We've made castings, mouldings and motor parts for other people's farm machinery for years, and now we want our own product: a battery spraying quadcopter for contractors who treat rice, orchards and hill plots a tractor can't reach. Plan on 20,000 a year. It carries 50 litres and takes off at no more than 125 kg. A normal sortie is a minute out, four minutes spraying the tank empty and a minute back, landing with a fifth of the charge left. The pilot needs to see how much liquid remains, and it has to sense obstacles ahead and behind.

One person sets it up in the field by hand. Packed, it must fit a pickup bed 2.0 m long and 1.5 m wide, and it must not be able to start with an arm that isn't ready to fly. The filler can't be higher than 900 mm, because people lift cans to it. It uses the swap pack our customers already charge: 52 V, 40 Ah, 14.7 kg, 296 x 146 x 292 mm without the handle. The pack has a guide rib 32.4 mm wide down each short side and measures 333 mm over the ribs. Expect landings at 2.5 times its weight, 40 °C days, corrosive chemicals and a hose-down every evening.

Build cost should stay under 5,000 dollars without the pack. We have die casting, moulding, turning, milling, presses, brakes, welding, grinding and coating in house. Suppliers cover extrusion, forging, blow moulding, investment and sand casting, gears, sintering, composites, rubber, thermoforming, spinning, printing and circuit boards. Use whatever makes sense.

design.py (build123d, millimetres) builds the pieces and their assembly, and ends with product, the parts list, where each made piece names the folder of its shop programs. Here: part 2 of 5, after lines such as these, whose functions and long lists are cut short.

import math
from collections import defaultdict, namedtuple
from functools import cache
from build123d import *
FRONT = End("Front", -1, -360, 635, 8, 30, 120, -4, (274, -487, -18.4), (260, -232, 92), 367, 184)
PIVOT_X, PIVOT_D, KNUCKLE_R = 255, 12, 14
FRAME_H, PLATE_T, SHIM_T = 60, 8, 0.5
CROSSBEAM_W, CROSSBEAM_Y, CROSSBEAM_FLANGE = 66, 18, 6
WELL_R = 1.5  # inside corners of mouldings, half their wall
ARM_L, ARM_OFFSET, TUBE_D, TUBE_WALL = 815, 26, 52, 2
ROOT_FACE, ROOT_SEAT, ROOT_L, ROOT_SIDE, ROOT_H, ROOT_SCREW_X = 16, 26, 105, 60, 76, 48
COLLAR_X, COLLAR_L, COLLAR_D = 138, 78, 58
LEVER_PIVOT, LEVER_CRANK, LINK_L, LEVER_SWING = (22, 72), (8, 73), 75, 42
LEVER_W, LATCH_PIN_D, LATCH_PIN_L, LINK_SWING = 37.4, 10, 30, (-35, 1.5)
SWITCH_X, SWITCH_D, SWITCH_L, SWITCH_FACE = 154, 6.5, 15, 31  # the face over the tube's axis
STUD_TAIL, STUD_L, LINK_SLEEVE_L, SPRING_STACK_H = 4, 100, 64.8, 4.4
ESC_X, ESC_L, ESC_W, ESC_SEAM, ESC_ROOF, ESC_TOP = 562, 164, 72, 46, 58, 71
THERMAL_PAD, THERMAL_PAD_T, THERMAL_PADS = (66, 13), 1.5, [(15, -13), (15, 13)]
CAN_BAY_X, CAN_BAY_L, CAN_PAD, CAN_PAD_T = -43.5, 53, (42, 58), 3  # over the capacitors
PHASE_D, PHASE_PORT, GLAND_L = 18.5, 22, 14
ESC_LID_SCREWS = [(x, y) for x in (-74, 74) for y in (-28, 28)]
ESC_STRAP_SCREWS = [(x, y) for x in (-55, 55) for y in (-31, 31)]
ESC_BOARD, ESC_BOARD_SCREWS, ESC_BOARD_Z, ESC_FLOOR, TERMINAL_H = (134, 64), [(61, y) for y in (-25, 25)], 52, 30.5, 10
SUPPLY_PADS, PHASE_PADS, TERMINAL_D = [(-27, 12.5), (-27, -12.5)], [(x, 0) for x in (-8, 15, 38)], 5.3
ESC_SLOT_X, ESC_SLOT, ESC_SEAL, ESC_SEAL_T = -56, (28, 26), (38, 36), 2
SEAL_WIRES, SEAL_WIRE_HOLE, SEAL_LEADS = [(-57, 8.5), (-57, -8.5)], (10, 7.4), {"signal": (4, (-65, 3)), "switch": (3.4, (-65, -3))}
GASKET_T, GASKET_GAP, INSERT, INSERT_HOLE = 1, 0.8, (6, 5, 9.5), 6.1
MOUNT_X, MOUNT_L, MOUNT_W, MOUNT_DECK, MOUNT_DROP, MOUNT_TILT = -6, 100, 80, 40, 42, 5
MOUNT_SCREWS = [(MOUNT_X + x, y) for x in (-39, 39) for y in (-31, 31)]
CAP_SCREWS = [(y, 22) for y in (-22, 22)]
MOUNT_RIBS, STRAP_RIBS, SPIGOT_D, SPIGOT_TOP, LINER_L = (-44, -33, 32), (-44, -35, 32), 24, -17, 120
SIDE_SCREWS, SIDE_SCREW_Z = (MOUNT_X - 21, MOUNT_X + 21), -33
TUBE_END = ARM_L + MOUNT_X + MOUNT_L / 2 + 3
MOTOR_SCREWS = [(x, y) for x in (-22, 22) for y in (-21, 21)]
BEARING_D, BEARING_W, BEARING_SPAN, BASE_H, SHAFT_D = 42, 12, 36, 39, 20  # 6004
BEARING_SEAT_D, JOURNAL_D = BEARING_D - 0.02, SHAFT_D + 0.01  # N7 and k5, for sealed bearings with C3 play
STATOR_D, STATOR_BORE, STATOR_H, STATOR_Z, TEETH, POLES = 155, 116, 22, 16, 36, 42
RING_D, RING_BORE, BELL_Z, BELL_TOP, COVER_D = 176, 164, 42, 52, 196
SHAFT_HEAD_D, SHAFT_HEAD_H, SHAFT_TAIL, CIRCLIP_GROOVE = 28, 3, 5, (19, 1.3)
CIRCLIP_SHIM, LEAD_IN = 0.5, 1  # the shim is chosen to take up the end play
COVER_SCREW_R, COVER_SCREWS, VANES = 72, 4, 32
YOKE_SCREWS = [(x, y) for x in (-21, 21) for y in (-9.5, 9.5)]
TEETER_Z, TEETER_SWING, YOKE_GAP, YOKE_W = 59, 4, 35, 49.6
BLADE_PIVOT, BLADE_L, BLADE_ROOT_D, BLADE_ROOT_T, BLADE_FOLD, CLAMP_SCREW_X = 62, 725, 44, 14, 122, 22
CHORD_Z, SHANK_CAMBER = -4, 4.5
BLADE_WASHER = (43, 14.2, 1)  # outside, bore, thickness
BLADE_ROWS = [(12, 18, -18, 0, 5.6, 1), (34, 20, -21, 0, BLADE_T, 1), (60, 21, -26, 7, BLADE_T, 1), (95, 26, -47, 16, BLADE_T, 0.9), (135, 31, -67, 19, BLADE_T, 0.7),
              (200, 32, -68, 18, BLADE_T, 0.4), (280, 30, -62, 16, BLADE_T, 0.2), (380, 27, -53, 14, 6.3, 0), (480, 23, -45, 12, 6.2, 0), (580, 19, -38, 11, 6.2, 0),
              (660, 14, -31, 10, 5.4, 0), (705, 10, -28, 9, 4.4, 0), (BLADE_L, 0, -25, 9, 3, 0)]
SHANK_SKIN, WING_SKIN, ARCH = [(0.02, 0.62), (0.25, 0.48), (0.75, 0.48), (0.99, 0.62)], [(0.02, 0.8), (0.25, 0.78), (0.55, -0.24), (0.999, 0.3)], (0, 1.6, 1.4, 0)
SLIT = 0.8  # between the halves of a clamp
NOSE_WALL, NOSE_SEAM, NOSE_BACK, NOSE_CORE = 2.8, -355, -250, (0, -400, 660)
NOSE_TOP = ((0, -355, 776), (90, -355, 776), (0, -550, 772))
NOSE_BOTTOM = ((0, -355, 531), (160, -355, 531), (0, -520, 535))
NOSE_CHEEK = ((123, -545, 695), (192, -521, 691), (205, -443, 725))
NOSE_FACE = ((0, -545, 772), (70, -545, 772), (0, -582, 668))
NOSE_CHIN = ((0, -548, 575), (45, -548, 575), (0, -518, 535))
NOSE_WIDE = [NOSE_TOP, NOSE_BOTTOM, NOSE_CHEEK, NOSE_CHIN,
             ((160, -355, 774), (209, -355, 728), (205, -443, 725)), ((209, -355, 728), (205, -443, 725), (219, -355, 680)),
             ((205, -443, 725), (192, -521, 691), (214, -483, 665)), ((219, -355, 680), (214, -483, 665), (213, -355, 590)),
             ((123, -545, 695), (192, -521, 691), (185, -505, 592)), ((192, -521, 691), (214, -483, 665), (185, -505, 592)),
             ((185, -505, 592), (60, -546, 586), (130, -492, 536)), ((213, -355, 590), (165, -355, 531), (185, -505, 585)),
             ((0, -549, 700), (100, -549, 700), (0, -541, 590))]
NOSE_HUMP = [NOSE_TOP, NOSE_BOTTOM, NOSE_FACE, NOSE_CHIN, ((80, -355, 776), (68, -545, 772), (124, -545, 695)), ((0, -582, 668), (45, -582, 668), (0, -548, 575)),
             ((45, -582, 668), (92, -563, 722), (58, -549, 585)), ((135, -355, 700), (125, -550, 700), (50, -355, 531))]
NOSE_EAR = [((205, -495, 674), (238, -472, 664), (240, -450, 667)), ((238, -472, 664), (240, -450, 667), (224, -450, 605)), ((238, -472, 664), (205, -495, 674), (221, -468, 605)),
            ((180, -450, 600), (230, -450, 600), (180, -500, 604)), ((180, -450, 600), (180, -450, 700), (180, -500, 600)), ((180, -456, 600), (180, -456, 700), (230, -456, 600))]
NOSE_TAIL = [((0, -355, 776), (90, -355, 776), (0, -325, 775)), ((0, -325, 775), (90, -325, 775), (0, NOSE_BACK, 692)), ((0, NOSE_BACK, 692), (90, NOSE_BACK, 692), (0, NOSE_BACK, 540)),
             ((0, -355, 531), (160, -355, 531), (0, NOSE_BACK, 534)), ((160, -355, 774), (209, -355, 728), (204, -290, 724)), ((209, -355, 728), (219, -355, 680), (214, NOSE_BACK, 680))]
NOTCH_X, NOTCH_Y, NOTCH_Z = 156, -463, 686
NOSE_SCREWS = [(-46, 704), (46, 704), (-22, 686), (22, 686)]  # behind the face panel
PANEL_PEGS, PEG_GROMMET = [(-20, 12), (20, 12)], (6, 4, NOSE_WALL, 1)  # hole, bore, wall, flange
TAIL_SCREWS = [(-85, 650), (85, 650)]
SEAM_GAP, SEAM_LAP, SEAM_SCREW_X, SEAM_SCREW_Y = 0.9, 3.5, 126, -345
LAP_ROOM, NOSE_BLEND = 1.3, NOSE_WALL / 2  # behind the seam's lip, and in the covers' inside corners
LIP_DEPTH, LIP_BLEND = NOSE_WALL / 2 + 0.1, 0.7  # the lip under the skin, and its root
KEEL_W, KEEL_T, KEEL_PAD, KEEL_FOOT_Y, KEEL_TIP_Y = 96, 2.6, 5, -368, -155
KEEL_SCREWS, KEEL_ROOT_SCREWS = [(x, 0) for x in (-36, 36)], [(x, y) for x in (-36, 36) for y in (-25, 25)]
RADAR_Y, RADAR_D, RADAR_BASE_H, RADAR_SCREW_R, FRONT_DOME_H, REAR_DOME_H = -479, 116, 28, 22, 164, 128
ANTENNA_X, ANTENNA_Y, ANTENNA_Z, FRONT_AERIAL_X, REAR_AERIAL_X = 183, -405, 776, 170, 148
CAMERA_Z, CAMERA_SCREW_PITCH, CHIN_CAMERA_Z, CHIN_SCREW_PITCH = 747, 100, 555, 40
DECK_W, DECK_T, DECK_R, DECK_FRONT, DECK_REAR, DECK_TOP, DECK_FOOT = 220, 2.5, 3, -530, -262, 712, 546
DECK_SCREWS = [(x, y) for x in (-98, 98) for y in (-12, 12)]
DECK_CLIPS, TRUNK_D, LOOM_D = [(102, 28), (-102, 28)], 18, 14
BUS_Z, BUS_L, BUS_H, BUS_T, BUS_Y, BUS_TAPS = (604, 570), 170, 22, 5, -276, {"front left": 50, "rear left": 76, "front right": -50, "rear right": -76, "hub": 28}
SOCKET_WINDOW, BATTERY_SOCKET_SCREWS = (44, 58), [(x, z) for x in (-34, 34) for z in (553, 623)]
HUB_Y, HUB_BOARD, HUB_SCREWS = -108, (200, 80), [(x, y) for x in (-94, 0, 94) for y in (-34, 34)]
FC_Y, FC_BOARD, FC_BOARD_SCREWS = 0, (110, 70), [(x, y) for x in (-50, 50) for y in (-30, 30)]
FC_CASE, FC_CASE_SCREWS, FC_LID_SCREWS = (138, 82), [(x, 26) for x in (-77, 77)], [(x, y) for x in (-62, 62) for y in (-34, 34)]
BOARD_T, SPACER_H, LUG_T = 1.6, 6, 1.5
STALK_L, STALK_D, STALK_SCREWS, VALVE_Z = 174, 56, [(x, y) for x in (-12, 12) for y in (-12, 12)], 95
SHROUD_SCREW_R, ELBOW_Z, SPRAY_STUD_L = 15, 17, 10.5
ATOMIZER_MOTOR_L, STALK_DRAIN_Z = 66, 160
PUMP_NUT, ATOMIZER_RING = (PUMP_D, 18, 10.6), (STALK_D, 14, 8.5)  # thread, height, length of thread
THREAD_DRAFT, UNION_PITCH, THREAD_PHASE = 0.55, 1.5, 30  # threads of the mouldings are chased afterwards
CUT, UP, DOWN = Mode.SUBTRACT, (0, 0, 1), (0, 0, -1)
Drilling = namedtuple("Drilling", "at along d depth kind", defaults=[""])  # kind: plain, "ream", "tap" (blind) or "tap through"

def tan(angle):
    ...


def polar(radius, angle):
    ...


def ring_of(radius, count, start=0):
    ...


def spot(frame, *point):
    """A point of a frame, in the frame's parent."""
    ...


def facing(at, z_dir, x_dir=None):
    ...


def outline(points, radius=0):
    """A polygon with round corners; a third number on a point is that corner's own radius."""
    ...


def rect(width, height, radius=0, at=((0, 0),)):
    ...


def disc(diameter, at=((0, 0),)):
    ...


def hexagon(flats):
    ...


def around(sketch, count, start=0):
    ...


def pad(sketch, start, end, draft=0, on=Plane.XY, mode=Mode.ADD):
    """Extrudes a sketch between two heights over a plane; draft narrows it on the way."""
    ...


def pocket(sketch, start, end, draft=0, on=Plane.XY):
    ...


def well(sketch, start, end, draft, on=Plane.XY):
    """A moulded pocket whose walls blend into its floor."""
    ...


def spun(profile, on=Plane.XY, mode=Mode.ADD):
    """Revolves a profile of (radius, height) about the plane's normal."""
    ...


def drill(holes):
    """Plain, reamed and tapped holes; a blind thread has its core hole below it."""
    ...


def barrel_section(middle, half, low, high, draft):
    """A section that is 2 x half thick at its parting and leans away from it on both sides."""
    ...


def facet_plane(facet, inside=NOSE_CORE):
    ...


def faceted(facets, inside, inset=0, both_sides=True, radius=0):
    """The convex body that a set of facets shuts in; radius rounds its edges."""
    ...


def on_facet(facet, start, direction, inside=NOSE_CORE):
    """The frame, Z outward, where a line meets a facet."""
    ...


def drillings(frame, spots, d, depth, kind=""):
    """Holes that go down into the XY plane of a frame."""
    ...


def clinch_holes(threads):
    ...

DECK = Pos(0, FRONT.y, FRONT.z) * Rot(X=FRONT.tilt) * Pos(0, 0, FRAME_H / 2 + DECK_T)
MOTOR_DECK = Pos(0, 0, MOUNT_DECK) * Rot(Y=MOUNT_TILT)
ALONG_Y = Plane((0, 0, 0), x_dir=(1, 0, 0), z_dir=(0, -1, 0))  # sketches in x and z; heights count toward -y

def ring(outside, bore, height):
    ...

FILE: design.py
@cache
def lever_casting():
    """A channel that lies over the link; its tail is the crank."""
    y, tail = LEVER_PIVOT[1], LEVER_CRANK[0] - 7
    with BuildPart() as lever:
        pad(outline([(tail, y), (tail + 0.3, y - 7, 6.5), (26, y - 7), (34, ROOT_SIDE), (62, ROOT_SIDE), (72, y - 8), (156, y - 14, 2), (158, y - 7),
              (156, y - 5, 1), (96, y + 13, 20), (34, y + 13), (26, y + 9), (tail + 0.3, y + 9, 8)]), -30, 30)
        pad(barrel_section(y, LEVER_W / 2, 50, 90, 1.5), -10, 170, on=Plane.YZ, mode=Mode.INTERSECT)
        pocket(rect(60, 21, 2, [(8, 0)]), -55, -90, 1.5, ALONG_Y)
        with BuildPart(mode=CUT):
            pad(outline([(33, 50), (153, 50), (152, y - 7), (95.5, y + 10, 18), (34.5, y + 10)]), -30, 30)
            pad(rect(300, LEVER_W - 5), -50, -90, 1.8, ALONG_Y, Mode.INTERSECT)
    return lever.part


LEVER_HOLES = [Drilling((*LEVER_CRANK, LEVER_W / 2), DOWN, LATCH_PIN_D + 0.2, LEVER_W), *(Drilling((*LEVER_PIVOT, z * LEVER_W / 2), (0, 0, -z), 6, 9, "tap through") for z in (1, -1))]


def make_latch_lever():
    with BuildPart() as lever:
        add(lever_casting())
        drill(LEVER_HOLES)
    return lever.part


LATCH_PIN_PROFILE = [(r, z * (LATCH_PIN_L / 2 - back)) for z in (-1, 1) for r, back in [(0, 0), (LATCH_PIN_D / 2 - 0.5, 0), (LATCH_PIN_D / 2, 0.5)][::-z]]
LATCH_PIN_HOLES = [Drilling((LATCH_PIN_D / 2, 0, 0), (-1, 0, 0), 6, LATCH_PIN_D, "tap through")]
CATCH_PIN_HOLES = [hole._replace(d=6.2, kind="") for hole in LATCH_PIN_HOLES]


def link_pin(holes):
    with BuildPart() as pin:
        spun(LATCH_PIN_PROFILE)
        drill(holes)
    return pin.part


def make_latch_pin():
    return link_pin(LATCH_PIN_HOLES)


def make_catch_pin():
    return link_pin(CATCH_PIN_HOLES)


def make_latch_stud():
    """Locked in the crank pin; the catch pin slides on it."""
    with BuildPart() as stud:
        pad(disc(6), -STUD_TAIL, STUD_L - STUD_TAIL)
    return stud.part


def make_latch_springs():
    """Two opposed packs of three, 4.8 high when free. The lock nut sets them to 1.5 kN, which keeps the lever past its dead centre."""
    pack, middle = 2.1, SPRING_STACK_H / 2
    with BuildPart() as stack:
        spun([(3.1, 0), (6.25, middle - pack), (6.25, middle + pack), (3.1, SPRING_STACK_H), (3.1, SPRING_STACK_H - pack), (6, middle), (3.1, pack)])
    return stack.part


def make_hinge_shim():
    """Stuck to the bracket; its bevel leads the arm's fork on."""
    bore = PIVOT_D / 2 + 0.3
    with BuildPart() as shim:
        spun([(bore, 0), (13, 0), (13, 0.1), (11.5, SHIM_T), (bore, SHIM_T)])
    return shim.part


def make_latch_switch():
    """It sits in the arm, and its face, on z = 0, senses the tip of the lever: only an arm that is both home and latched reads as locked."""
    with BuildPart() as switch:
        pad(disc(SWITCH_D), 0, SWITCH_L)
    return switch.part


def arm_tube(name):
    """Lined where the motor mount clamps it. The hole for the strap's spigot sets the motor's lean, so each arm has its own tube."""
    end, side = ARMS[name]
    with BuildPart() as tube:
        pad(disc(TUBE_D), ROOT_SEAT, TUBE_END, on=Plane.YZ)
        pocket(disc(TUBE_D - 2 * TUBE_WALL), ROOT_SEAT, TUBE_END - LINER_L, on=Plane.YZ)
        pocket(disc(TUBE_D - 4 * TUBE_WALL), ROOT_SEAT, TUBE_END, on=Plane.YZ)
        pocket(disc(5.2, [(ROOT_SCREW_X, 0)]), -TUBE_D, TUBE_D)
        pocket(disc(SWITCH_D + 0.5, [(SWITCH_X, 0)]), 0, -side * end.sign * TUBE_D, on=ALONG_Y)
        pocket(rect(*ESC_SLOT, 8, [(ESC_X + ESC_SLOT_X, 0)]), 0, TUBE_D)
        pocket(disc(SPIGOT_D + 0.4, [(ARM_L + MOUNT_X, 0)]), 0, -TUBE_D, on=Plane(Rot(X=side * end.roll)))
    return tube.part


COLLAR_HOLES = [Drilling((0, COLLAR_D / 2, COLLAR_X + COLLAR_L / 2 - SWITCH_X), (0, -1, 0), SWITCH_D + 0.1, 4)]


def collar_moulding():
    with BuildPart() as collar:
        bore, outside, half = TUBE_D / 2 + 0.05, COLLAR_D / 2, COLLAR_L / 2
        spun([(bore + 0.4, -half), (outside - 0.5, -half), (outside, 0), (outside - 0.5, half), (bore + 0.4, half), (bore, 0)])
    return collar.part


def make_arm_collar():
    with BuildPart() as collar:
        add(collar_moulding())
        drill(COLLAR_HOLES)
    return collar.part


# ---------------------------------------------------------------- Speed controller

def cradle():
    pocket(disc(TUBE_D), -100, 100, on=Plane.YZ)


def phase_port():
    pocket(disc(PHASE_PORT, [(0, ESC_SEAM)]), ESC_L / 2 - 6, ESC_L, on=Plane.YZ)


TERMINALS, POST_TOP = SUPPLY_PADS + PHASE_PADS, ESC_BOARD_Z - TERMINAL_H - LUG_T
ESC_RIM, ESC_SEAT = ESC_SEAM - GASKET_GAP, ESC_BOARD_Z + BOARD_T + 0.8 * THERMAL_PAD_T
SADDLE_HOLES = [Drilling((x, y + math.copysign(4.45, y), 23), (0, -math.copysign(1, y), 0), 2.4, 9) for x, y in ESC_STRAP_SCREWS]


@cache
def saddle_moulding():
    """The ring lugs lie on its five posts, and the board is screwed down on them. The lid's screw bosses stand proud of the rim and set the gasket's squeeze."""
    with BuildPart() as saddle:
        pad(rect(ESC_L, ESC_W, 8), ESC_RIM, 28, 1.5)
        pad(rect(150, 60, 3), 28, 0.5, 1)
        fillet(saddle.faces().filter_by(Axis.Z).sort_by(Axis.Z)[1].inner_wires()[0].edges(), WELL_R)
        well(rect(144, 54.2, 2.5), 0.5, 28, 1)
        pad(rect(2.4, 6, 0, [(x, y) for x in range(-42, 43, 12) for y in (-32, 32)]), 28, 8, 1)
        pad(disc(9, ESC_STRAP_SCREWS), 28, 0.5, 0.6)
        well(rect(ESC_L - 5, ESC_W - 5, 5.5), ESC_RIM, ESC_FLOOR, 1.5)
        pad(disc(8.4, ESC_LID_SCREWS), 30, ESC_RIM, 1)
        pad(disc(6, ESC_LID_SCREWS), ESC_RIM, ESC_SEAM, 1)
        pad(disc(12, TERMINALS), 30, POST_TOP, 1)
        pad(disc(7.6, ESC_BOARD_SCREWS), 30, ESC_BOARD_Z, 1)
        pad(rect(6, 2.4, 1, [(-x, y) for x, y in ESC_BOARD_SCREWS]), 30, ESC_BOARD_Z, 0.6)  # rests under the capacitors
        pocket(disc(INSERT_HOLE, TERMINALS), POST_TOP, ESC_FLOOR, 0.55)
        pocket(disc(2.4, ESC_BOARD_SCREWS), ESC_BOARD_Z, ESC_FLOOR, 0.6)
        pocket(disc(2.4, ESC_LID_SCREWS), ESC_SEAM, ESC_FLOOR, 0.6)
        pocket(disc(2.9, ESC_STRAP_SCREWS), 0.5, 27, 0.6)
        pocket(rect(*ESC_SLOT, 8, [(ESC_SLOT_X, 0)]), ESC_FLOOR, 27, 2)
        cradle()
        phase_port()
    return saddle.part


def make_esc_saddle():
    with BuildPart() as saddle:
        add(saddle_moulding())
        drill(SADDLE_HOLES)
    return saddle.part


def make_esc_seal():
    """Closes the saddle's floor round each wire; the lugs are crimped on after threading."""
    with BuildPart() as seal:
        pad(rect(*ESC_SEAL, 8, [(ESC_SLOT_X, 0)]), 0, ESC_SEAL_T)
        pocket(rect(*SEAL_WIRE_HOLE, 3.6, SEAL_WIRES), 0, ESC_SEAL_T)
        for diameter, at in SEAL_LEADS.values():
            pocket(disc(diameter, [at]), 0, ESC_SEAL_T)
    return seal.part


def rim_gasket(size, radius, screws, hole, port=None):
    """A frame with an eye round each screw; port is the gap that a cable sleeve fills."""
    with BuildSketch() as gasket:
        RectangleRounded(*size, radius)
        with BuildSketch(mode=CUT):
            Rectangle(size[0] - 7, size[1] - 7)
            add(rect(hole + 16, hole + 16, hole / 2 + 2, [(x + math.copysign(6, x), y + math.copysign(6, y)) for x, y in screws]), mode=CUT)
        add(disc(hole, screws), mode=CUT)
        if port:
            add(port, mode=CUT)
    return gasket.sketch


def cut_sheet(sketch, thickness):
    with BuildPart() as sheet:
        pad(sketch, 0, thickness)
    return sheet.part


def make_esc_gasket():
    return cut_sheet(rim_gasket((ESC_L, ESC_W), 8, ESC_LID_SCREWS, 6.2, rect(10, PHASE_PORT + 0.6, 0, [(ESC_L / 2, 0)])), GASKET_T)


def make_esc_strap():
    with BuildPart() as strap:
        pad(disc(TUBE_D + 5), -80, 80, on=Plane.YZ)
        pad(rect(150, 100), -0.5, -40, 1, mode=Mode.INTERSECT)
        pad(rect(126, 72, 6), -0.5, -3.5, 1)
        fillet(strap.edges().filter_by(Axis.X).filter_by_position(Axis.Z, -3.6, -3.4).sort_by_distance((0, 0, 0))[:2], WELL_R)
        pocket(disc(3.9, ESC_STRAP_SCREWS), 0, -4)
        pocket(disc(7.6, ESC_STRAP_SCREWS), -14, -3.5, 1)
        cradle()
    return strap.part


def make_esc_case():
    """Finned over the transistors, whose heat it takes by two pedestals, and raised over the capacitors."""
    bay, lean = [(CAN_BAY_X, 0)], 2 * (ESC_ROOF - ESC_SEAM) * tan(4)
    with BuildPart() as case:
        pad(rect(46, 36, 4, [(ESC_L / 2 - 6, 0)]), ESC_SEAM, ESC_TOP - 4, 4)  # hood over the phase leads
        pocket(rect(14, 30, 2, [(ESC_L / 2 + 7, 0)]), ESC_SEAM, ESC_TOP - 6.5, 4)
        pad(rect(ESC_L, ESC_W, 8), ESC_SEAM, ESC_ROOF + 2.5, 4)
        pad(rect(CAN_BAY_L, ESC_W - lean - 0.2, 4, bay), ESC_ROOF, ESC_TOP, 4)
        pad(rect(16, 32, 4, [(-72, 0)]), ESC_ROOF + 2, ESC_TOP, 4)
        pocket(rect(ESC_L - 5, ESC_W - 5, 5.5), ESC_SEAM, ESC_ROOF, 4)
        pocket(rect(20, 28, 2, [(ESC_L / 2 - 15, 0)]), ESC_ROOF, ESC_TOP - 6.5, 4)
        pocket(rect(CAN_BAY_L - 5, ESC_W - lean - 5.2, 2, bay), ESC_ROOF, ESC_TOP - 2.5, 4)
        pocket(rect(16, 27, 2, [(-69.5, 0)]), ESC_ROOF, ESC_TOP - 2.5, 4)
        pad(disc(13.4, ESC_LID_SCREWS), ESC_ROOF + 1, ESC_SEAM, 3)
        pad(rect(2.8, 64, 0, [(x, 0) for x in range(-12, 49, 6)]), ESC_ROOF + 2, ESC_TOP, 3)  # fins
        pad(rect(THERMAL_PAD[0] + 1, THERMAL_PAD[1] + 1, 3, THERMAL_PADS), ESC_ROOF, ESC_SEAT, 6)
        pocket(disc(7.4, ESC_LID_SCREWS), ESC_ROOF + 2.5, ESC_SEAM + 5, 3.5)
        pocket(disc(4, ESC_LID_SCREWS), ESC_SEAM + 5, ESC_SEAM, 4.5)
        phase_port()
    return case.part


def bare_board(size, screws, *holes):
    with BuildPart() as board:
        pad(rect(*size), 0, BOARD_T)
        for diameter, spots in ((3.2, screws), *holes):
            pocket(disc(diameter, spots), 0, BOARD_T)
    return board.part


def make_esc_board():
    return bare_board(ESC_BOARD, ESC_BOARD_SCREWS, (TERMINAL_D, TERMINALS))


def make_thermal_pad():
    """Filled silicone, 5 W/m K."""
    return cut_sheet(rect(*THERMAL_PAD, 3), THERMAL_PAD_T)


def make_capacitor_pad():
    """Steadies the cans and leads their heat into the case."""
    return cut_sheet(rect(*CAN_PAD, 3), CAN_PAD_T)


def make_phase_gland():
    """z = 0 is the outside of the controller's end wall."""
    bore, groove, rim = PHASE_D / 2, PHASE_PORT / 2 + 0.4, PHASE_PORT / 2 + 1.8
    with BuildPart() as gland:
        spun([(bore, -5.5), (rim, -5.5), (rim, -3.5), (groove, -3.5), (groove, 0.2), (rim, 0.2), (rim, 3), (bore + 1.5, 5), (bore + 1, GLAND_L), (bore, GLAND_L)])
    return gland.part


# ---------------------------------------------------------------- Motor mount

CAP_FACE = MOUNT_X + MOUNT_L / 2
MOUNT_HOLES = [*(Drilling((x, y, 0.5), UP, 5, 12, "tap through") for x, y in MOUNT_SCREWS), *drillings(MOTOR_DECK, MOTOR_SCREWS, 6.6, 5),
               *(Drilling((CAP_FACE - 0.5, y, z), (-1, 0, 0), 3, 4.2, "tap through") for y, z in CAP_SCREWS)]


@cache
def mount_casting():
    with BuildPart() as mount:
        pad(rect(MOUNT_L, MOUNT_W - 4, 7, [(MOUNT_X, 0)]), 0.5, 50, 1.5)
        pad(rect(4, 5, 0, [(MOUNT_X + x, y) for x in range(-28, 29, 14) for y in (-37.5, 37.5)]), 0.5, 34, 1.5)
        split(bisect_by=Plane(MOTOR_DECK), keep=Keep.BOTTOM)
        with BuildPart(mode=CUT):
            pad(rect(MOUNT_L - 7, MOUNT_W - 10, 4, [(MOUNT_X, 0)]), 0.5, 50, 1.7)
            split(bisect_by=Plane(MOTOR_DECK).offset(-5), keep=Keep.BOTTOM)
            pocket(rect(22, 20, 6, [(x + math.copysign(4.5, x), y + math.copysign(3.5, y)) for x, y in MOUNT_SCREWS]), 45, 0, 1.6)
            pocket(rect(6, 100, 0, [(x, 0) for x in MOUNT_RIBS]), 45, 0, 1.6)
        pocket(disc(35), 45, 30, 4)
        pocket(disc(8.8, MOUNT_SCREWS), 45, 12.5, 2)
        pocket(disc(4, MOUNT_SCREWS), 0.5, 13, 3)
        cradle()
    return mount.part


def make_motor_mount():
    with BuildPart() as mount:
        add(mount_casting())
        drill(MOUNT_HOLES)
    return mount.part


SIDE_SEAT = MOUNT_W / 2 + (SIDE_SCREW_Z + 0.5) * tan(1.5)
STRAP_HOLES = [*(Drilling((x, side * SIDE_SEAT, SIDE_SCREW_Z), Vector(0, -side, tan(1.5)).normalized(), 3, 2.6, "tap through") for x in SIDE_SCREWS for side in (1, -1)),
               *(Drilling((MOUNT_X + x, y, -MOUNT_DROP), UP, 4, 8, "tap through") for x, y in STALK_SCREWS)]


@cache
def strap_casting():
    """Its ribs cradle the tube, and its spigot keys into it against turning and sliding."""
    with BuildPart() as strap:
        pad(rect(MOUNT_L, MOUNT_W, 9, [(MOUNT_X, 0)]), -0.5, -MOUNT_DROP, 1.5)
        chamfer(strap.edges().group_by(Axis.Z)[0], 1)
        with BuildPart(mode=CUT):
            pad(rect(MOUNT_L - 5, MOUNT_W - 5, 6.5, [(MOUNT_X, 0)]), -0.5, 2.5 - MOUNT_DROP, 1.6)
            pocket(rect(30, 30, 7.5, [(x + math.copysign(7, x), y + math.copysign(7, y)) for x, y in MOUNT_SCREWS]), -MOUNT_DROP, 0, 1.6)
            pocket(rect(5, 100, 0, [(x, 0) for x in STRAP_RIBS]), -MOUNT_DROP, 0, 1.6)
            pocket(rect(12, 30, 0, [(STRAP_RIBS[1] - 4, y) for y in (-38, 38)]), -MOUNT_DROP, 0, 1.6)
        pad(disc(10, [(MOUNT_X + x, y) for x, y in STALK_SCREWS]), 2 - MOUNT_DROP, 8 - MOUNT_DROP, 4)
        pocket(disc(11.2, MOUNT_SCREWS), -MOUNT_DROP, -6, 1.6)
        pocket(disc(6.2, MOUNT_SCREWS), -6, 0, 4)
        cradle()
        pad(disc(SPIGOT_D, [(MOUNT_X, 0)]), SPIGOT_TOP, 2 - MOUNT_DROP, -1.2)
        pocket(disc(18.6, [(MOUNT_X, 0)]), -MOUNT_DROP, SPIGOT_TOP, 2.2)
    return strap.part


def make_mount_strap():
    with BuildPart() as strap:
        add(strap_casting())
        drill(STRAP_HOLES)
    return strap.part


def make_mount_cap():
    """Closes the tube; the hose of a rear arm leaves by its notch."""
    with BuildPart() as cap:
        for wall, mode in ((0, Mode.ADD), (2.2, CUT)):
            sections = [Pos(0, -3, z) * outline([(x * (half - wall - cut), y * (half - wall - (corner - cut))) for x, y, cut in
                        ((1, 1, 0), (1, 1, corner), (-1, 1, corner), (-1, 1, 0), (-1, -1, 0), (-1, -1, corner), (1, -1, corner), (1, -1, 0))])
                        for z, half, corner in ((0, 38, 8), (16 - wall / 3, 37, 8), (26 - wall, 31.5 + wall / 2, 7))]
            loft(sections, ruled=True, mode=mode)
        fillet(cap.edges().group_by(Axis.Z)[-2], wall / 2)
        pad(disc(11.4, CAP_SCREWS), 24, -0.5, 1)
        pocket(disc(TUBE_D + 1), -1, 4, 2)
        pocket(disc(7.2, CAP_SCREWS), 26, 2, 1)
        pocket(disc(3.4, CAP_SCREWS), 2, -1)
        pocket(rect(18, 22, 0, [(0, -40)]), 0, 22, 3)
    return cap.part


# ---------------------------------------------------------------- Motor

BASE_HOLES = [Drilling((x, y, 0), UP, 6, 13, "tap") for x, y in MOTOR_SCREWS]


def motor_base_body(stock):
    """Bearing tube, foot, web and stator seat; stock is what the lathe takes off."""
    seat, bore, lean = STATOR_BORE / 2 - 0.03 + stock, BEARING_SEAT_D / 2 - stock, 2 * stock
    with BuildPart() as base:
        spun([(bore, -stock), (39.5, -stock), (40, 8), (41, 9), (62, 9), (61.8, STATOR_Z + stock), (seat + lean, STATOR_Z + stock), (seat, 38), (55, 38), (54.2, 13.3), (53.4, 12.5), (36.5, 12.5), (36, 5), (35, 4),
              (27, 4), (26, 5), (25, BASE_H), (18, BASE_H), (18.3, BEARING_SPAN - stock), (bore - lean, BEARING_SPAN - stock)])
        pad(disc(12.4, MOTOR_SCREWS), 3, 17, 2.5)
        pad(disc(9.6, [(1.13 * x, 1.13 * y) for x, y in MOTOR_SCREWS]), 3, 13.5, 2.5)  # ties each boss to the wall
        pocket(disc(4.8, MOTOR_SCREWS), -stock, 13.5, 3)
        with BuildPart():
            pad(around(rect(34, 4, 0, [(40, 0)]), 4), 3, 30, 1.8)
            spun([(23, 3), (38, 3), (38, 11), (56, 11), (56, 31), (23, 31)], mode=Mode.INTERSECT)
        pocket(disc(11, ring_of(47, 8, 22.5)), 13, 8, 5)
    return base.part


def make_motor_base():
    with BuildPart() as base:
        add(motor_base_body(0))
        mouths = ((BEARING_SEAT_D / 2, 0), (STATOR_BORE / 2 - 0.03, STATOR_Z + STATOR_H))
        chamfer([edge for edge in base.edges().filter_by(GeomType.CIRCLE) if any(math.dist((edge.radius, edge.arc_center.Z), rim) < 0.01 for rim in mouths)], LEAD_IN)
        drill(BASE_HOLES)
    return base.part


OUTER_SPACER, INNER_SPACER = ((outside, bore, BEARING_SPAN - 2 * BEARING_W) for outside, bore in ((BEARING_D - 0.2, 36), (25, SHAFT_D + 0.4)))


def make_bearing_spacer():
    return ring(*OUTER_SPACER)


def make_inner_spacer():
    """Backs the upper inner ring while the shaft is pressed in, the lower one standing on the anvil."""
    return ring(*INNER_SPACER)


def make_stator():
    with BuildPart() as stator:
        with BuildSketch() as lamination:
            Circle(STATOR_BORE / 2 + 4.5)
            with PolarLocations(STATOR_D / 2 - 8, TEETH):
                Rectangle(16, 5)
            with PolarLocations(STATOR_D / 2 - 1, TEETH):
                Rectangle(2, 10.5)
            Circle(STATOR_BORE / 2, mode=CUT)
        extrude(Pos(0, 0, STATOR_Z) * lamination.sketch, amount=STATOR_H)
        pad(around(rect(11.5, 10, 0, [(69, 0)]), TEETH), STATOR_Z - 2.5, STATOR_Z + STATOR_H + 2.5)  # coils
        pad(rect(10, 28, 2, [(-69, 0)]), -7, STATOR_Z - 2)  # guard of the phase leads
    return stator.part


def make_magnet_ring():
    with BuildPart() as rotor:
        spun([(RING_BORE / 2, STATOR_Z - 2), (RING_D / 2 - 1, STATOR_Z - 2), (RING_D / 2, STATOR_Z - 1), (RING_D / 2, BELL_Z), (RING_BORE / 2, BELL_Z)])
        pad(around(rect(4, 10, 0, [(STATOR_D / 2 + 2.8, 0)]), POLES), STATOR_Z, STATOR_Z + STATOR_H)
        drill([Drilling((x, y, STATOR_Z + STATOR_H / 2), (-x, -y, 0), 4, 2) for x, y in ring_of(RING_D / 2, 4, 20)])  # seats for balancing putty
    return rotor.part


COVER_SPOTS = ring_of(COVER_SCREW_R, COVER_SCREWS, 45)
BELL_HOLES = [*drillings(Pos(0, 0, BELL_TOP), YOKE_SCREWS, 5, 7, "tap through"), *drillings(Pos(0, 0, BELL_Z + 3.5), COVER_SPOTS, 3, 3.5, "tap through")]


def bell_body(stock):
    spigot, bore = RING_BORE / 2 - 0.03 + stock, SHAFT_D / 2 - 0.02 - stock
    with BuildPart() as bell:
        spun([(bore - 1.5 * stock, BEARING_SPAN - stock), (13.2, BEARING_SPAN - stock), (14, 44), (15, 45), (29, 45), (29.5, BELL_Z), (78, BELL_Z),
              (78.3, 39), (spigot, 39), (spigot + stock / 2, BELL_Z - stock), (RING_D / 2, BELL_Z - stock),
              (RING_D / 2 - 0.2, BELL_Z + 3.5), (34, BELL_Z + 3.5), (33, BELL_Z + 4.5), (32.5, BELL_TOP + stock), (bore, BELL_TOP + stock)])
        pocket(around(outline([polar(41, -14), polar(68, -17), polar(68, 17), polar(41, 14)], 4), 8, 22.5), BELL_Z + 3.5, BELL_Z - 1, 5)
    return bell.part


def make_motor_bell():
    with BuildPart() as bell:
        add(bell_body(0))
        drill(BELL_HOLES)
    return bell.part


def make_motor_shaft():
    r, top, (groove, width) = JOURNAL_D / 2, -CIRCLIP_SHIM, CIRCLIP_GROOVE
    with BuildPart() as shaft:
        spun([(0, -SHAFT_TAIL), (r - 0.8, -SHAFT_TAIL), (r, 0.8 - SHAFT_TAIL), (r, top - width), (groove / 2, top - width), (groove / 2, top), (r, top), (r, BELL_TOP),
              (SHAFT_HEAD_D / 2, BELL_TOP), (SHAFT_HEAD_D / 2, BELL_TOP + SHAFT_HEAD_H), (0, BELL_TOP + SHAFT_HEAD_H)])
    return shaft.part


def make_circlip():
    """DIN 471, 20 x 1.2."""
    with BuildPart() as clip:
        pad(disc(23.2, [(0, 0.5)]), 0, 1.2)
        pad(rect(11.6, 6, 1.5, [(0, -10)]), 0, 1.2)
        pocket(disc(CIRCLIP_GROOVE[0]), 0, 1.2)
        pocket(rect(3.6, 10, 0, [(0, -10)]), 0, 1.2)
        pocket(disc(2, [(-3.8, -10.9), (3.8, -10.9)]), 0, 1.2)
    return clip.part


def make_motor_cover():
    """A shallow cone whose vanes draw air through the winding."""
    r = COVER_D / 2
    with BuildPart() as cover:
        spun([(34, 8.5), (78, 8.5), (r, 4), (r - 0.1, 6), (78, 10.5), (34.1, 10.5)])
        with BuildPart():
            pad(around(rect(19, 1.8, 0, [(r - 11, 0)]), VANES, 180 / VANES), 9, 0, 1)
            spun([(60, 9.5), (78, 9.5), (r, 5), (r, -1), (60, -1)], mode=Mode.INTERSECT)
        pad(disc(10.6, COVER_SPOTS), 9, 0, 1)
        pocket(disc(6.8, COVER_SPOTS), 11, 2.5, 1)
        pocket(disc(3.4, COVER_SPOTS), 3, 0)
    return cover.part


# ---------------------------------------------------------------- Rotor

YOKE_D, YOKE_T, YOKE_CUT = 64, 8, TEETER_Z - 24
CHEEK_R, CHEEK_BLEND = 2, 3  # the edges of a yoke's cheeks, and their feet
YOKE_HOLES = [*drillings(Pos(0, 0, YOKE_T), YOKE_SCREWS, 5.5, YOKE_T), Drilling((0, YOKE_W / 2, TEETER_Z), (0, -1, 0), 12, YOKE_W, "ream")]


@cache
def yoke_casting():
    top = TEETER_Z + 13
    with BuildPart() as yoke:
        for side in (1, -1):
            pad(outline([(side * 15.6, 0), (side * 25.6, 0), (side * (YOKE_W / 2 - 0.4), top), (side * 17.1, top)]), -30, 30, on=Plane.YZ)
        pad(outline([(-17, 0), (17, 0), (13, top, 12), (-13, top, 12)]), -30, 30, on=ALONG_Y, mode=Mode.INTERSECT)
        fillet([edge for edge in yoke.edges().filter_by(Axis.Y, reverse=True) if edge.center().Z > YOKE_T], CHEEK_R)
        pad(disc(YOKE_D + 2 * CHEEK_BLEND), 0, YOKE_T)
        fillet([edge for foot in yoke.faces().filter_by(Axis.Z).sort_by(Axis.Z)[1].inner_wires() for edge in foot.edges()], CHEEK_BLEND)
        pad(disc(YOKE_D), 0, top, 2, mode=Mode.INTERSECT)
        pocket(disc(SHAFT_HEAD_D - 0.5), YOKE_T + 0.5, 0, 4)
        pocket(rect(27, 4.4, 2, [(0, -20.6), (0, 20.6)]), 0, 12, 4)
    return yoke.part


def make_hub_yoke():
    with BuildPart() as yoke:
        add(yoke_casting())
        pocket(rect(80, YOKE_GAP), YOKE_CUT, 100)
        pocket(disc(SHAFT_HEAD_D + 0.1), 0, YOKE_T + CHEEK_BLEND)
        drill(YOKE_HOLES)
    return yoke.part


CLAMP_SEAT, CLAMP_H, CLAMP_RECESS, CLAMP_W = BLADE_ROOT_T / 2 + 1, 19, 15, 32.4
TEETER_COLLAR, TEETER_PLAY = 1, 0.2  # a bush's collar, and the hub's end play between the two
CLAMP_BOSS_L, CLAMP_BOSS_W = 24, YOKE_GAP - 2 * TEETER_COLLAR - TEETER_PLAY  # its milled ends bear on the collars, and centre the rotor
BLADE_SLEEVE_L = 2 * CLAMP_SEAT - 0.5  # short, so that the lock nut sets the friction of the washers
CLAMP_HOLES = [Drilling((CLAMP_SCREW_X, 0, CLAMP_H), DOWN, 6.6, CLAMP_H), Drilling((-CLAMP_SCREW_X, 0, CLAMP_H), DOWN, 6, CLAMP_H, "tap through"),
               *(Drilling((x, 0, CLAMP_RECESS), DOWN, 8.2, 7) for x in (-BLADE_PIVOT, BLADE_PIVOT))]

def clamp_body(stock):
    """Half of the blade clamp, with stock on the faces that are milled."""
    eyes, parting = [(-BLADE_PIVOT, 0), (BLADE_PIVOT, 0)], CLAMP_SEAT + 2
    quarter = [(28, CLAMP_W / 2, 20), (48, 25, 20), (BLADE_PIVOT + 25, 25, 24.5)]
    half = quarter + [(x, -y, r) for x, y, r in reversed(quarter)]
    boss_x, boss_y = CLAMP_BOSS_L / 2, CLAMP_BOSS_W / 2 + 1.8  # as forged, with stock and draft
    boss = outline([(-32, -7), (-boss_x, -boss_y), (boss_x, -boss_y), (32, -7), (32, 7), (boss_x, boss_y), (-boss_x, boss_y), (-32, 7)], 7)
    with BuildPart() as clamp:
        pad(outline(half + [(-x, -y, r) for x, y, r in half]), parting, CLAMP_H, 5)
        chamfer(clamp.edges().group_by(Axis.Z)[-1], 1.5)
        pad(disc(45, eyes), parting, CLAMP_SEAT - stock, 5)
        pad(boss, parting, SLIT / 2 - stock, 5)
        pad(boss, parting, parting + 3, 45)  # leads in between the collars
        pocket(disc(32, eyes), CLAMP_H, CLAMP_RECESS, 20)
        pocket(rect(11, 22, 4, [(-37, 0), (37, 0)]), CLAMP_H, CLAMP_H - 2, 20)
        pocket(rect(28, 8, 3, [(0, -7), (0, 7)]), CLAMP_H, CLAMP_H - 2, 20)
    return clamp.part


def make_blade_clamp():
    with BuildPart() as clamp:
        add(clamp_body(0))
        pocket(disc(10), -20, 20, on=ALONG_Y)
        pocket(rect(2 * CLAMP_BOSS_L, 4, 0, [(0, side * (CLAMP_BOSS_W / 2 + 2)) for side in (1, -1)]), 0, CLAMP_H)
        drill(CLAMP_HOLES)
    return clamp.part


TEETER_PAD_L = TEETER_Z - CLAMP_H - YOKE_T + 1.2  # free length


def teeter_pad_section():
    """A cross between the yoke's screws; it pushes back with 3 N m at the end of the swing."""
    quarter = [(YOKE_D / 2 - 1, 4.8), (16, 4.8), (16, 12.5)]
    half = quarter + [(-x, y) for x, y in reversed(quarter)]
    return outline(half + [(-x, -y) for x, y in half], 1)


def make_teeter_pad():
    with BuildPart() as cushion:
        pad(teeter_pad_section(), 0, TEETER_PAD_L)
    return cushion.part


def make_teeter_bush():
    with BuildPart() as bush:
        spun([(5.02, -TEETER_COLLAR), (9, -TEETER_COLLAR), (9, 0), (6, 0), (6, 6), (5.02, 6)])
    return bush.part


def make_blade_washer():
    return ring(*BLADE_WASHER)


def aerofoil(x, lead, trail, pitch, thick, blunt):
    """A cambered section whose trailing edge is dropped by the pitch angle; all centroids lie level, so that the pull bends nothing.

    Outboard it is thickest near the nose: it twists about 25% of the chord, where the lift acts, and its mass lies at 37%. The trailing edge is blunt, so that it fills.
    """
    camber = max(0.04 * (lead - trail), min(SHANK_CAMBER, 5.35 - x / 40))
    centroid, level = lead - (0.36 + 0.14 * blunt) * (lead - trail), CHORD_Z + 0.72 * (SHANK_CAMBER - camber)
    nose, tail = (Vector(x, y, (y - centroid) * tan(pitch) + level) for y in (lead, trail))
    controls = [Vector(shank) * blunt + Vector(wing) * (1 - blunt) for shank, wing in zip(SHANK_SKIN, WING_SKIN)]
    return Wire([Edge.make_bezier(nose, *(nose + (tail - nose) * at.X + Vector(0, 0, side * thick * at.Y + camber * arch) for at, arch in zip(controls, ARCH)), tail) for side in (1, -1)])


@cache
def make_blade_ccw():
    half, rim = BLADE_ROOT_T / 2, BLADE_ROOT_D / 2
    with BuildPart() as blade:
        add(Solid.make_loft([aerofoil(*row) for row in BLADE_ROWS[1:]]))
        add(Solid.make_loft([aerofoil(*row) for row in BLADE_ROWS[:2]]))
        spun([(7.15, -half), (rim - 0.1, -half), (rim, CHORD_Z), (rim - 0.15, half), (7.2, half), (7.05, CHORD_Z)], Plane.XY.rotated((0, 0, 180)))
        pad(rect(2, 4.4, 0, [(0.8 - rim, 0)]), CHORD_Z, CHORD_Z + 4.6, 0.55)  # gate land
        for z in (1, -1):
            pocket(around(outline([polar(9.8, -14), polar(19.8, -18.5), polar(19.8, 18.5), polar(9.8, 14)]), 8, 22.5), z * half, z * 1.5, 1.5)
    return blade.part


def make_blade_cw():
    with BuildPart() as blade:
        add(make_blade_ccw())
        mirror(about=Plane.XZ, mode=Mode.REPLACE)
    return blade.part


# ---------------------------------------------------------------- Atomizer, Z down from the motor mount

STALK_TOP_D = 50
VALVE_R = (STALK_TOP_D + (STALK_D - STALK_TOP_D) * VALVE_Z / (STALK_L - 10)) / 2
STALK_HOLES = [Drilling((VALVE_R, 0, VALVE_Z), (-1, 0, 0), 10, 4, "tap through"), Drilling((-STALK_D / 2, 0, STALK_DRAIN_Z), (1, 0, 0), 3, 4)]


@cache
def stalk_moulding():
    top, foot = STALK_TOP_D / 2, STALK_D / 2
    with BuildPart() as stalk:
        spun([(6.4, -4), (8.4, -4), (8.6, 0), (top, 0, 2), (foot - 0.1, STALK_L - 10), (foot, STALK_L), (foot - 3, STALK_L), (top - 3, 3, 1), (6.6, 3)])  # its spigot guards the cable
        pocket(disc(4.5, STALK_SCREWS), 0, 3)
    return stalk.part


def make_atomizer_stalk():
    with BuildPart() as stalk:
        add(stalk_moulding())
        drill(STALK_HOLES)
    return stalk.part


def nut_moulding(thread, height):
    """A ribbed union nut with its lip on z = 0."""
    with BuildPart() as nut:
        pad(disc(thread + 6.6), height, 0, 1)
        pad(around(rect(4, 3, 0, [(thread / 2 + 3, 0)]), 12), height, 1, 1)
        pocket(disc(thread - UNION_PITCH), height, 3, THREAD_DRAFT)
        pocket(disc(49), 3, 0, 1)
    return nut.part


def union_nut(thread, height, length):
    with BuildPart() as nut:
        add(nut_moulding(thread, height))
        pocket(disc(thread), height, height - length)
    return nut.part


def make_atomizer_ring():
    return union_nut(*ATOMIZER_RING)


def make_atomizer_motor():
    """Flinging 8 litres a minute off the disc at 10 000 rpm takes 0.25 N m, or 260 W."""
    with BuildPart() as motor:
        spun([(4.05, 3), (27, 3), (27, 0), (22, 0), (22, -ATOMIZER_MOTOR_L, 3), (0, -ATOMIZER_MOTOR_L), (0, -40), (4.05, -40)])
        pocket(disc(3, ring_of(SHROUD_SCREW_R, 3, 60)), 3, -5)
    return motor.part


def make_atomizer_spindle():
    with BuildPart() as spindle:
        spun([(0, -39.9), (4, -39.9), (4, 36), (3, 36), (3, 53), (0, 53)])
        pocket(rect(2, 8, 0, [(3.5, 0)]), 36, 53)
    return spindle.part


SHROUD_HOLES = [Drilling((23.9, 0, ELBOW_Z), (-1, 0, 0), 10, 4.2, "tap through")]


@cache
def shroud_casting():
    """Screwed to the motor's face, it is the motor's heat sink in the spray and the downwash."""
    with BuildPart() as shroud:
        spun([(4.8, 3), (23.6, 3), (24, 26, WELL_R), (44.6, 36), (45, 40), (42.4, 40), (42.2, 37.6, WELL_R), (21.3, 27.5), (20.5, 6, WELL_R), (7.4, 6, WELL_R), (7, 14), (5.4, 14)])
        pocket(disc(3.4, ring_of(SHROUD_SCREW_R, 3, 60)), 3, 6)
    return shroud.part


def make_atomizer_shroud():
    with BuildPart() as shroud:
        add(shroud_casting())
        drill(SHROUD_HOLES)
    return shroud.part


def d_bore(diameter, flat):
    with BuildSketch() as hole:
        Circle(diameter / 2)
        add(rect(4, 10, 0, [(flat + 2, 0)]), mode=CUT)
    return hole.sketch


def make_atomizer_disc():
    with BuildPart() as plate:
        spun([(0, 36), (5.4, 36), (5.6, 43), (41.9, 43), (42, 45), (0, 45)])
        pad(around(rect(25, 1.2, 0, [(28.5, 0)]), 30), 43, 41, 2)
        pocket(d_bore(6.1, 2.55), 36, 45)
    return plate.part


def make_spray_valve():
    """Its stud points to -z; the hose nuts lie along y."""
    with BuildPart() as valve:
        pad(disc(10), -SPRAY_STUD_L, 0)
        pad(disc(16), 0, 8)
        pad(rect(24, 40, 5), 8, 34)
        pad(disc(8, [(0, 22)]), -32, 32, on=ALONG_Y)
        for y in (-32, 22):
            pad(disc(14, [(0, 22)]), y, y + 10, on=ALONG_Y)
        pocket(disc(5.5, [(0, 22)]), -32, 32, on=ALONG_Y)
    return valve.part


def make_spray_elbow():
    """The port in the side of its spout points at the eye of the disc."""
    with BuildPart() as elbow:
        pad(disc(10), -SPRAY_STUD_L, 0)
        pad(disc(8), -16.6, -SPRAY_STUD_L)
        pad(hexagon(14), 0, 6)
        pad(disc(12), 6, 30)
        pad(disc(8, [(0, 24)]), 0, 20, on=ALONG_Y)
        pad(disc(14, [(0, 24)]), 10, 20, on=ALONG_Y)
        pocket(disc(5.5, [(0, 24)]), 0, 20, on=ALONG_Y)
        pocket(disc(6), -15.8, 27)
        pocket(disc(5, [(0, -13.2)]), -5, 0, on=ALONG_Y)
    return elbow.part


# ---------------------------------------------------------------- Nose

RADAR_SEAT = on_facet(NOSE_TOP, (0, RADAR_Y, 0), UP)
CAMERA_SEAT = on_facet(NOSE_FACE, (0, 0, CAMERA_Z), (0, 1, 0))
CHIN_SEAT = on_facet(NOSE_CHIN, (0, 0, CHIN_CAMERA_Z), (0, 1, 0))
PANEL_SEAT = on_facet(NOSE_FACE, (0, 0, 696), (0, 1, 0))
KEEL_SEAT = on_facet(NOSE_BOTTOM, (0, KEEL_FOOT_Y, 0), UP)
SEAM_SEAT, SEAM_SCREWS = on_facet(NOSE_TAIL[0], (0, SEAM_SCREW_Y, 0), UP), [(-SEAM_SCREW_X, 0), (SEAM_SCREW_X, 0)]
TAIL_HOLES = drillings(SEAM_SEAT, SEAM_SCREWS, 3.2, NOSE_WALL)
RADAR_SCREWS = ring_of(RADAR_SCREW_R, 3, 90)
CAMERA_SCREWS, CHIN_SCREWS = ([(-pitch / 2, 0), (pitch / 2, 0)] for pitch in (CAMERA_SCREW_PITCH, CHIN_SCREW_PITCH))
ANTENNA_PORTS = [on_facet([(side * x, y, z) for x, y, z in NOSE_CHEEK], (side * (ANTENNA_X - 8), ANTENNA_Y, 0), UP) for side in (1, -1)]
NOSE_HOLES = [*(hole for seat, screws in ((RADAR_SEAT, RADAR_SCREWS), (CAMERA_SEAT, CAMERA_SCREWS), (CHIN_SEAT, CHIN_SCREWS)) for hole in drillings(seat, screws, 4.5, NOSE_WALL)),
              *(hole for seat in (RADAR_SEAT, CAMERA_SEAT, CHIN_SEAT, *ANTENNA_PORTS) for hole in drillings(seat, [(0, 0)], 14, NOSE_WALL + 1)),
              *drillings(PANEL_SEAT, PANEL_PEGS, PEG_GROMMET[0], NOSE_WALL), *drillings(KEEL_SEAT, KEEL_SCREWS, 4.5, NOSE_WALL)]


def nose_body(inset, radius=0):
    with BuildPart() as body:
        add(faceted(NOSE_WIDE, NOSE_CORE, inset, radius=radius))
        add(faceted(NOSE_HUMP, NOSE_CORE, inset, radius=radius))
        ear = faceted(NOSE_EAR, (200, -465, 640), inset, both_sides=False, radius=radius)
        add([ear, ear.mirror(Plane.YZ)])
        split(bisect_by=ALONG_Y.offset(-NOSE_SEAM), keep=Keep.TOP)
    return body.part


def seam_band(outer, inner, foot):
    """A strip of the wall along the roof's seam, between two depths under the skin."""
    with BuildSketch() as band:
        for inset, mode in ((outer, Mode.ADD), (inner, CUT)):
            front = faceted(NOSE_WIDE, NOSE_CORE, inset).split(ALONG_Y.offset(-NOSE_SEAM), Keep.TOP)
            add(outline([(corner.X, corner.Z) for corner in (edge @ 0 for edge in front.faces().sort_by(Axis.Y)[-1].outer_wire().order_edges())]), mode=mode)
        add(rect(500, 400, 0, [(0, foot - 200)]), mode=CUT)
    return band.sketch


@cache
def nose_moulding():
    """Its lip laps under the tail cover and leads water off to the sides."""
    with BuildPart() as cover:
        add(nose_body(0))
        fillet(cover.edges().filter_by(Edge.is_interior).filter_by_position(Axis.X, -NOTCH_X, NOTCH_X), NOSE_BLEND)
        with BuildPart(mode=CUT) as core:
            add(nose_body(NOSE_WALL, NOSE_BLEND))
            pocket(disc(15.4, NOSE_SCREWS), 590, -DECK_FRONT, 1, ALONG_Y)
            fillet([edge for face in core.faces() for root in face.inner_wires() for edge in root.edges()], NOSE_BLEND)
        pocket(disc(10.6, NOSE_SCREWS), 590, NOSE_WALL - DECK_FRONT, 1, ALONG_Y)
        pocket(disc(4.5, NOSE_SCREWS), -DECK_FRONT, NOSE_WALL - DECK_FRONT, on=ALONG_Y)
        pocket(rect(200, 200, 12, [(side * (NOTCH_X + 100), NOTCH_Z - 100) for side in (1, -1)]), -NOSE_SEAM, -NOTCH_Y, 5, ALONG_Y)
        pad(seam_band(LIP_DEPTH, NOSE_WALL, NOTCH_Z + 10), -NOSE_SEAM, -NOSE_SEAM - SEAM_LAP, on=ALONG_Y)
        lip_top = faceted(NOSE_WIDE, NOSE_CORE, LIP_DEPTH).shell()
        seam = cover.edges().filter_by_position(Axis.Y, NOSE_SEAM - 0.01, NOSE_SEAM + 0.01)
        fillet(seam.filter_by(lambda edge: lip_top.distance_to(edge.center()) < 0.01), LIP_BLEND)
    return cover.part


def make_nose_cover():
    with BuildPart() as cover:
        add(nose_moulding())
        drill(NOSE_HOLES)
    return cover.part


@cache
def tail_moulding():
    inside = (0, -300, 660)
    with BuildPart() as cover:
        add(faceted(NOSE_TAIL, inside))
        with BuildPart(mode=CUT):
            add(faceted(NOSE_TAIL, inside, NOSE_WALL, radius=NOSE_BLEND))
            pocket(disc(15, TAIL_SCREWS), -NOSE_BACK, -DECK_REAR, 2, ALONG_Y)
        split(bisect_by=ALONG_Y.offset(-NOSE_SEAM - SEAM_GAP), keep=Keep.BOTTOM)
        pocket(seam_band(NOSE_WALL / 2, 2 * NOSE_WALL, NOTCH_Z + 9), -NOSE_SEAM, -NOSE_SEAM - SEAM_LAP - LAP_ROOM, on=ALONG_Y)
        pocket(disc(10, TAIL_SCREWS), -NOSE_BACK, -DECK_REAR - NOSE_WALL, 2, ALONG_Y)
        pocket(disc(4.5, TAIL_SCREWS), -NOSE_BACK, -DECK_REAR, on=ALONG_Y)
        pocket(rect(88, 92, 5, [(0, sum(BUS_Z) / 2 + 1)]), -NOSE_BACK, 3 - NOSE_BACK, 2, ALONG_Y)
        with BuildPart(mode=CUT):
            pad(rect(200, 400, 0, [(side * (NOTCH_X + 100), 600) for side in (1, -1)]), -NOSE_SEAM, -NOSE_BACK - 1, 2, ALONG_Y)
            split(bisect_by=Plane((0, NOSE_SEAM, NOTCH_Z), z_dir=(0, 0.2, 1)), keep=Keep.BOTTOM)
    return cover.part


def make_tail_cover():
    with BuildPart() as cover:
        add(tail_moulding())
        drill(TAIL_HOLES)
    return cover.part


SEAM_TAB = SEAM_SEAT * Pos(0, 0, -NOSE_WALL)


def make_seam_tab():
    """Bonded under the nose cover's roof; a screw in the tail cover's shoulder goes into its boss."""
    roof = Plane(SEAM_TAB.inverse() * facet_plane(NOSE_TOP).offset(-NOSE_WALL).location)
    with BuildPart() as tab:
        pad(rect(20, 30, 3, [(0, -9)]), -3, 0, 1)
        pad(disc(6.6), -3, -9, 1)
        split(bisect_by=roof, keep=Keep.BOTTOM)
        pocket(disc(2.4), 0, -9, 0.5)
    return tab.part


KEEL_ROOT, KEEL_TIP = Pos(0, -CROSSBEAM_Y, -DECK_T - FRAME_H), Pos(0, KEEL_TIP_Y, -DECK_T)
KEEL_FOOT = DECK.inverse() * KEEL_SEAT * Pos(0, 0, -NOSE_WALL)
KEEL_HOLES = [*drillings(KEEL_ROOT, KEEL_ROOT_SCREWS, 5.5, 3), *(hole for face in (KEEL_TIP, KEEL_FOOT) for hole in drillings(face, KEEL_SCREWS, 4, KEEL_PAD, "tap through"))]


def keel_section():
    def corner(frame, y, z):
        return tuple(spot(frame, 0, y, z))[1:]
    edge, strut = CROSSBEAM_W / 2, 1.2 * KEEL_T
    with BuildSketch() as section:
        add(outline([corner(KEEL_ROOT, edge, 0), corner(KEEL_ROOT, -edge - 1, 0), corner(KEEL_TIP, 6, strut - KEEL_PAD), corner(KEEL_TIP, 6, 0),
              corner(KEEL_TIP, -6, 0), corner(KEEL_TIP, -6, -KEEL_PAD), corner(KEEL_TIP, 6, -KEEL_PAD),
                     corner(KEEL_ROOT, -edge, -3), corner(KEEL_ROOT, -18, -3), corner(KEEL_FOOT, 7, 0), corner(KEEL_FOOT, -7, 0), corner(KEEL_ROOT, 18, -3), corner(KEEL_ROOT, edge, -3)], 0.6))
        add(outline([corner(KEEL_ROOT, KEEL_T - 18, -3), corner(KEEL_FOOT, 7.5 - KEEL_T, -KEEL_PAD), corner(KEEL_FOOT, KEEL_T - 7, -KEEL_PAD), corner(KEEL_ROOT, 18 - KEEL_T, -3)], 1), mode=CUT)
    return section.sketch


def make_nose_keel():
    """Props the deck's front edge from under the crossbeam, and holds the nose cover's floor: radar, cameras and aerials stand on a triangle."""
    with BuildPart() as keel:
        pad(keel_section(), -KEEL_W / 2, KEEL_W / 2, on=Plane.YZ)
        drill(KEEL_HOLES)
    return keel.part


def make_face_panel():
    """Hides the nose cover's screws; its two pegs pull out of grommets."""
    with BuildPart() as panel:
        pad(outline([(-44, -28), (44, -28), (82, 28), (-82, 28)], 3), 0, 3, 15)
        pocket(disc(11, PANEL_PEGS), 0, 1.1, 5)
        pad(disc(4.5, PANEL_PEGS), 1.1, -6, 0.6)
    return panel.part


def antenna_holes(side):
    return [Drilling((side * ANTENNA_X, ANTENNA_Y, ANTENNA_Z), DOWN, 12, 9, "tap through")]


def antenna_moulding(side):
    at = Plane((side * ANTENNA_X, ANTENNA_Y, ANTENNA_Z))
    with BuildPart() as base:
        spun([(5, 0), (25, 0, 1), (25.2, -7, 0.5), (26, -7), (31, -62), (28.6, -62), (23.8, -11), (22.8, -7), (22.6, -2.5, 1.2), (8.8, -2.5, 1.2), (8.6, -9), (4.9, -9)], at)
        add(faceted(NOSE_WIDE, NOSE_CORE), mode=CUT)
    return base.part


def antenna_base(side):
    with BuildPart() as base:
        add(antenna_moulding(side))
        drill(antenna_holes(side))
    return base.part


def make_left_antenna_base():
    return antenna_base(1)


def make_right_antenna_base():
    return antenna_base(-1)


def make_rtk_antenna():
    with BuildPart() as antenna:
        spun([(0, -9), (6, -9), (6, 0), (22, 0), (21, 37, 3), (0, 37)])
    return antenna.part


def make_link_aerial():
    with BuildPart() as aerial:
        spun([(0, -9), (3, -9), (3, 0), (7, 0), (7, 14), (5.5, 18), (4.5, 130, 3), (0, 130)])
    return aerial.part


def make_elbow_aerial():
    """The rod hangs plumb from a stud in the leaning wall of the front crossbeam."""
    with BuildPart() as aerial:
        spun([(0, -13.5), (3, -13.5), (3, 0), (7, 0), (7, 21, 2), (0, 21)])
        spun([(0, 0), (5.5, 0), (4.5, 98, 3), (0, 98)], Plane((0, 0, 13), z_dir=(0, -1, tan(FRONT.tilt))))
    return aerial.part


def make_radar_base():
    r = RADAR_D / 2
    with BuildPart() as base:
        spun([(7, 0), (r - 0.1, 0, 2), (r + 0.5, RADAR_BASE_H), (r - 2.1, RADAR_BASE_H), (r - 2.3, RADAR_BASE_H + 5), (r - 4.2, RADAR_BASE_H + 5), (r - 5.2, 2.5, 2), (7.3, 2.5)])
        pocket(disc(5, RADAR_SCREWS), 2.5, 0, 6)
    return base.part


def radar_dome(height):
    r = RADAR_D / 2
    with BuildPart() as dome:
        spun([(r, 0), (r - height * tan(0.7), height, 6), (0, height), (0, height - 2), (r - 2 - height * tan(0.7), height - 2, 4), (r - 2, 0)])
    return dome.part


def make_front_dome():
    return radar_dome(FRONT_DOME_H)


def make_rear_dome():
    return radar_dome(REAR_DOME_H)


def make_radar_drive():
    """Motor and power coil of the scanner."""
    with BuildPart() as drive:
        spun([(0, 0), (34, 0), (34, 22, 2), (6.05, 22), (6.05, 8), (0, 8)])
        pocket(disc(4, RADAR_SCREWS), 0, 10)
    return drive.part


def make_radar_antenna():
    """The turning array."""
    with BuildPart() as antenna:
        spun([(0, 8.1), (6, 8.1), (6, 24), (36, 24), (36, 29), (0, 29)])
        pad(rect(90, 14, 3), 29, 140)
    return antenna.part


def make_camera_bar():
    """Upright face with three lenses, on the sloping face of the nose."""
    front = Plane(Rot(X=90 - facet_plane(NOSE_FACE).z_dir.get_angle(Vector(UP)))).offset(14)
    with BuildPart() as bar:
        pad(outline([(-80, -21), (80, -21), (82, -8), (100, -4), (100, 12), (78, 21), (-78, 21), (-100, 12), (-100, -4), (-82, -8)], 4), 0, -40, on=front)
        split(bisect_by=Plane.XY, keep=Keep.TOP)
        pad(disc(20, [(-38, 3), (38, 3), (62, -6)]), 0, 2, 20, front)
        pocket(disc(13, [(-38, 3), (38, 3), (62, -6)]), 2, 0.5, 30, front)
        pocket(disc(4, CAMERA_SCREWS), 0, 9)
    return bar.part


def make_chin_camera():
    with BuildPart() as camera:
        pad(rect(66, 36, 7), 0, 14, 12)
        pocket(disc(16), 14, 12, 30)
        pocket(disc(4, CHIN_SCREWS), 0, 9)
    return camera.part


def deck_z(y):
    return DECK.position.Z + (y - DECK.position.Y) * tan(FRONT.tilt)


FRONT_FLANGE, REAR_FLANGE = facing((0, DECK_FRONT, 0), (0, -1, 0), (1, 0, 0)), facing((0, DECK_REAR, 0), (0, 1, 0), (-1, 0, 0))
SUBFRAME_NUTS = [*drillings(REAR_FLANGE, BATTERY_SOCKET_SCREWS + TAIL_SCREWS, 4, DECK_T), *drillings(FRONT_FLANGE, NOSE_SCREWS, 4, DECK_T), *drillings(DECK * Pos(0, HUB_Y, 0), HUB_SCREWS, 3, DECK_T),
                 *drillings(DECK * Pos(0, FC_Y, 0), FC_CASE_SCREWS, 4, DECK_T), *drillings(DECK, DECK_CLIPS, 5, DECK_T)]
SUBFRAME_HOLES = [*drillings(DECK * Pos(0, -CROSSBEAM_Y, 0), DECK_SCREWS, 5.5, DECK_T), *clinch_holes(SUBFRAME_NUTS),
                  *drillings(DECK * facing((0, KEEL_TIP_Y, -DECK_T), DOWN, (1, 0, 0)), KEEL_SCREWS, 4.5, DECK_T)]


def make_subframe():
    """A deck on the front crossbeam, folded up to the nose cover and down to the battery socket."""
    under, outer = DECK_T / math.cos(math.radians(FRONT.tilt)), DECK_R + DECK_T
    front, rear = DECK_FRONT + DECK_T, DECK_REAR - DECK_T
    with BuildPart() as frame:
        pad(outline([(DECK_FRONT, DECK_TOP), (front, DECK_TOP), (front, deck_z(front), DECK_R), (DECK_REAR, deck_z(DECK_REAR), outer), (DECK_REAR, DECK_FOOT), (rear, DECK_FOOT),
                     (rear, deck_z(rear) - under, DECK_R), (DECK_FRONT, deck_z(DECK_FRONT) - under, outer)]), -DECK_W / 2, DECK_W / 2, on=Plane.YZ)
        fillet(frame.edges().filter_by(Axis.Y), 5)
        pocket(rect(*SOCKET_WINDOW, 4, [(0, sum(BUS_Z) / 2)]), 0, -DECK_T, on=Plane(REAR_FLANGE))
        drill(SUBFRAME_HOLES)
    return frame.part
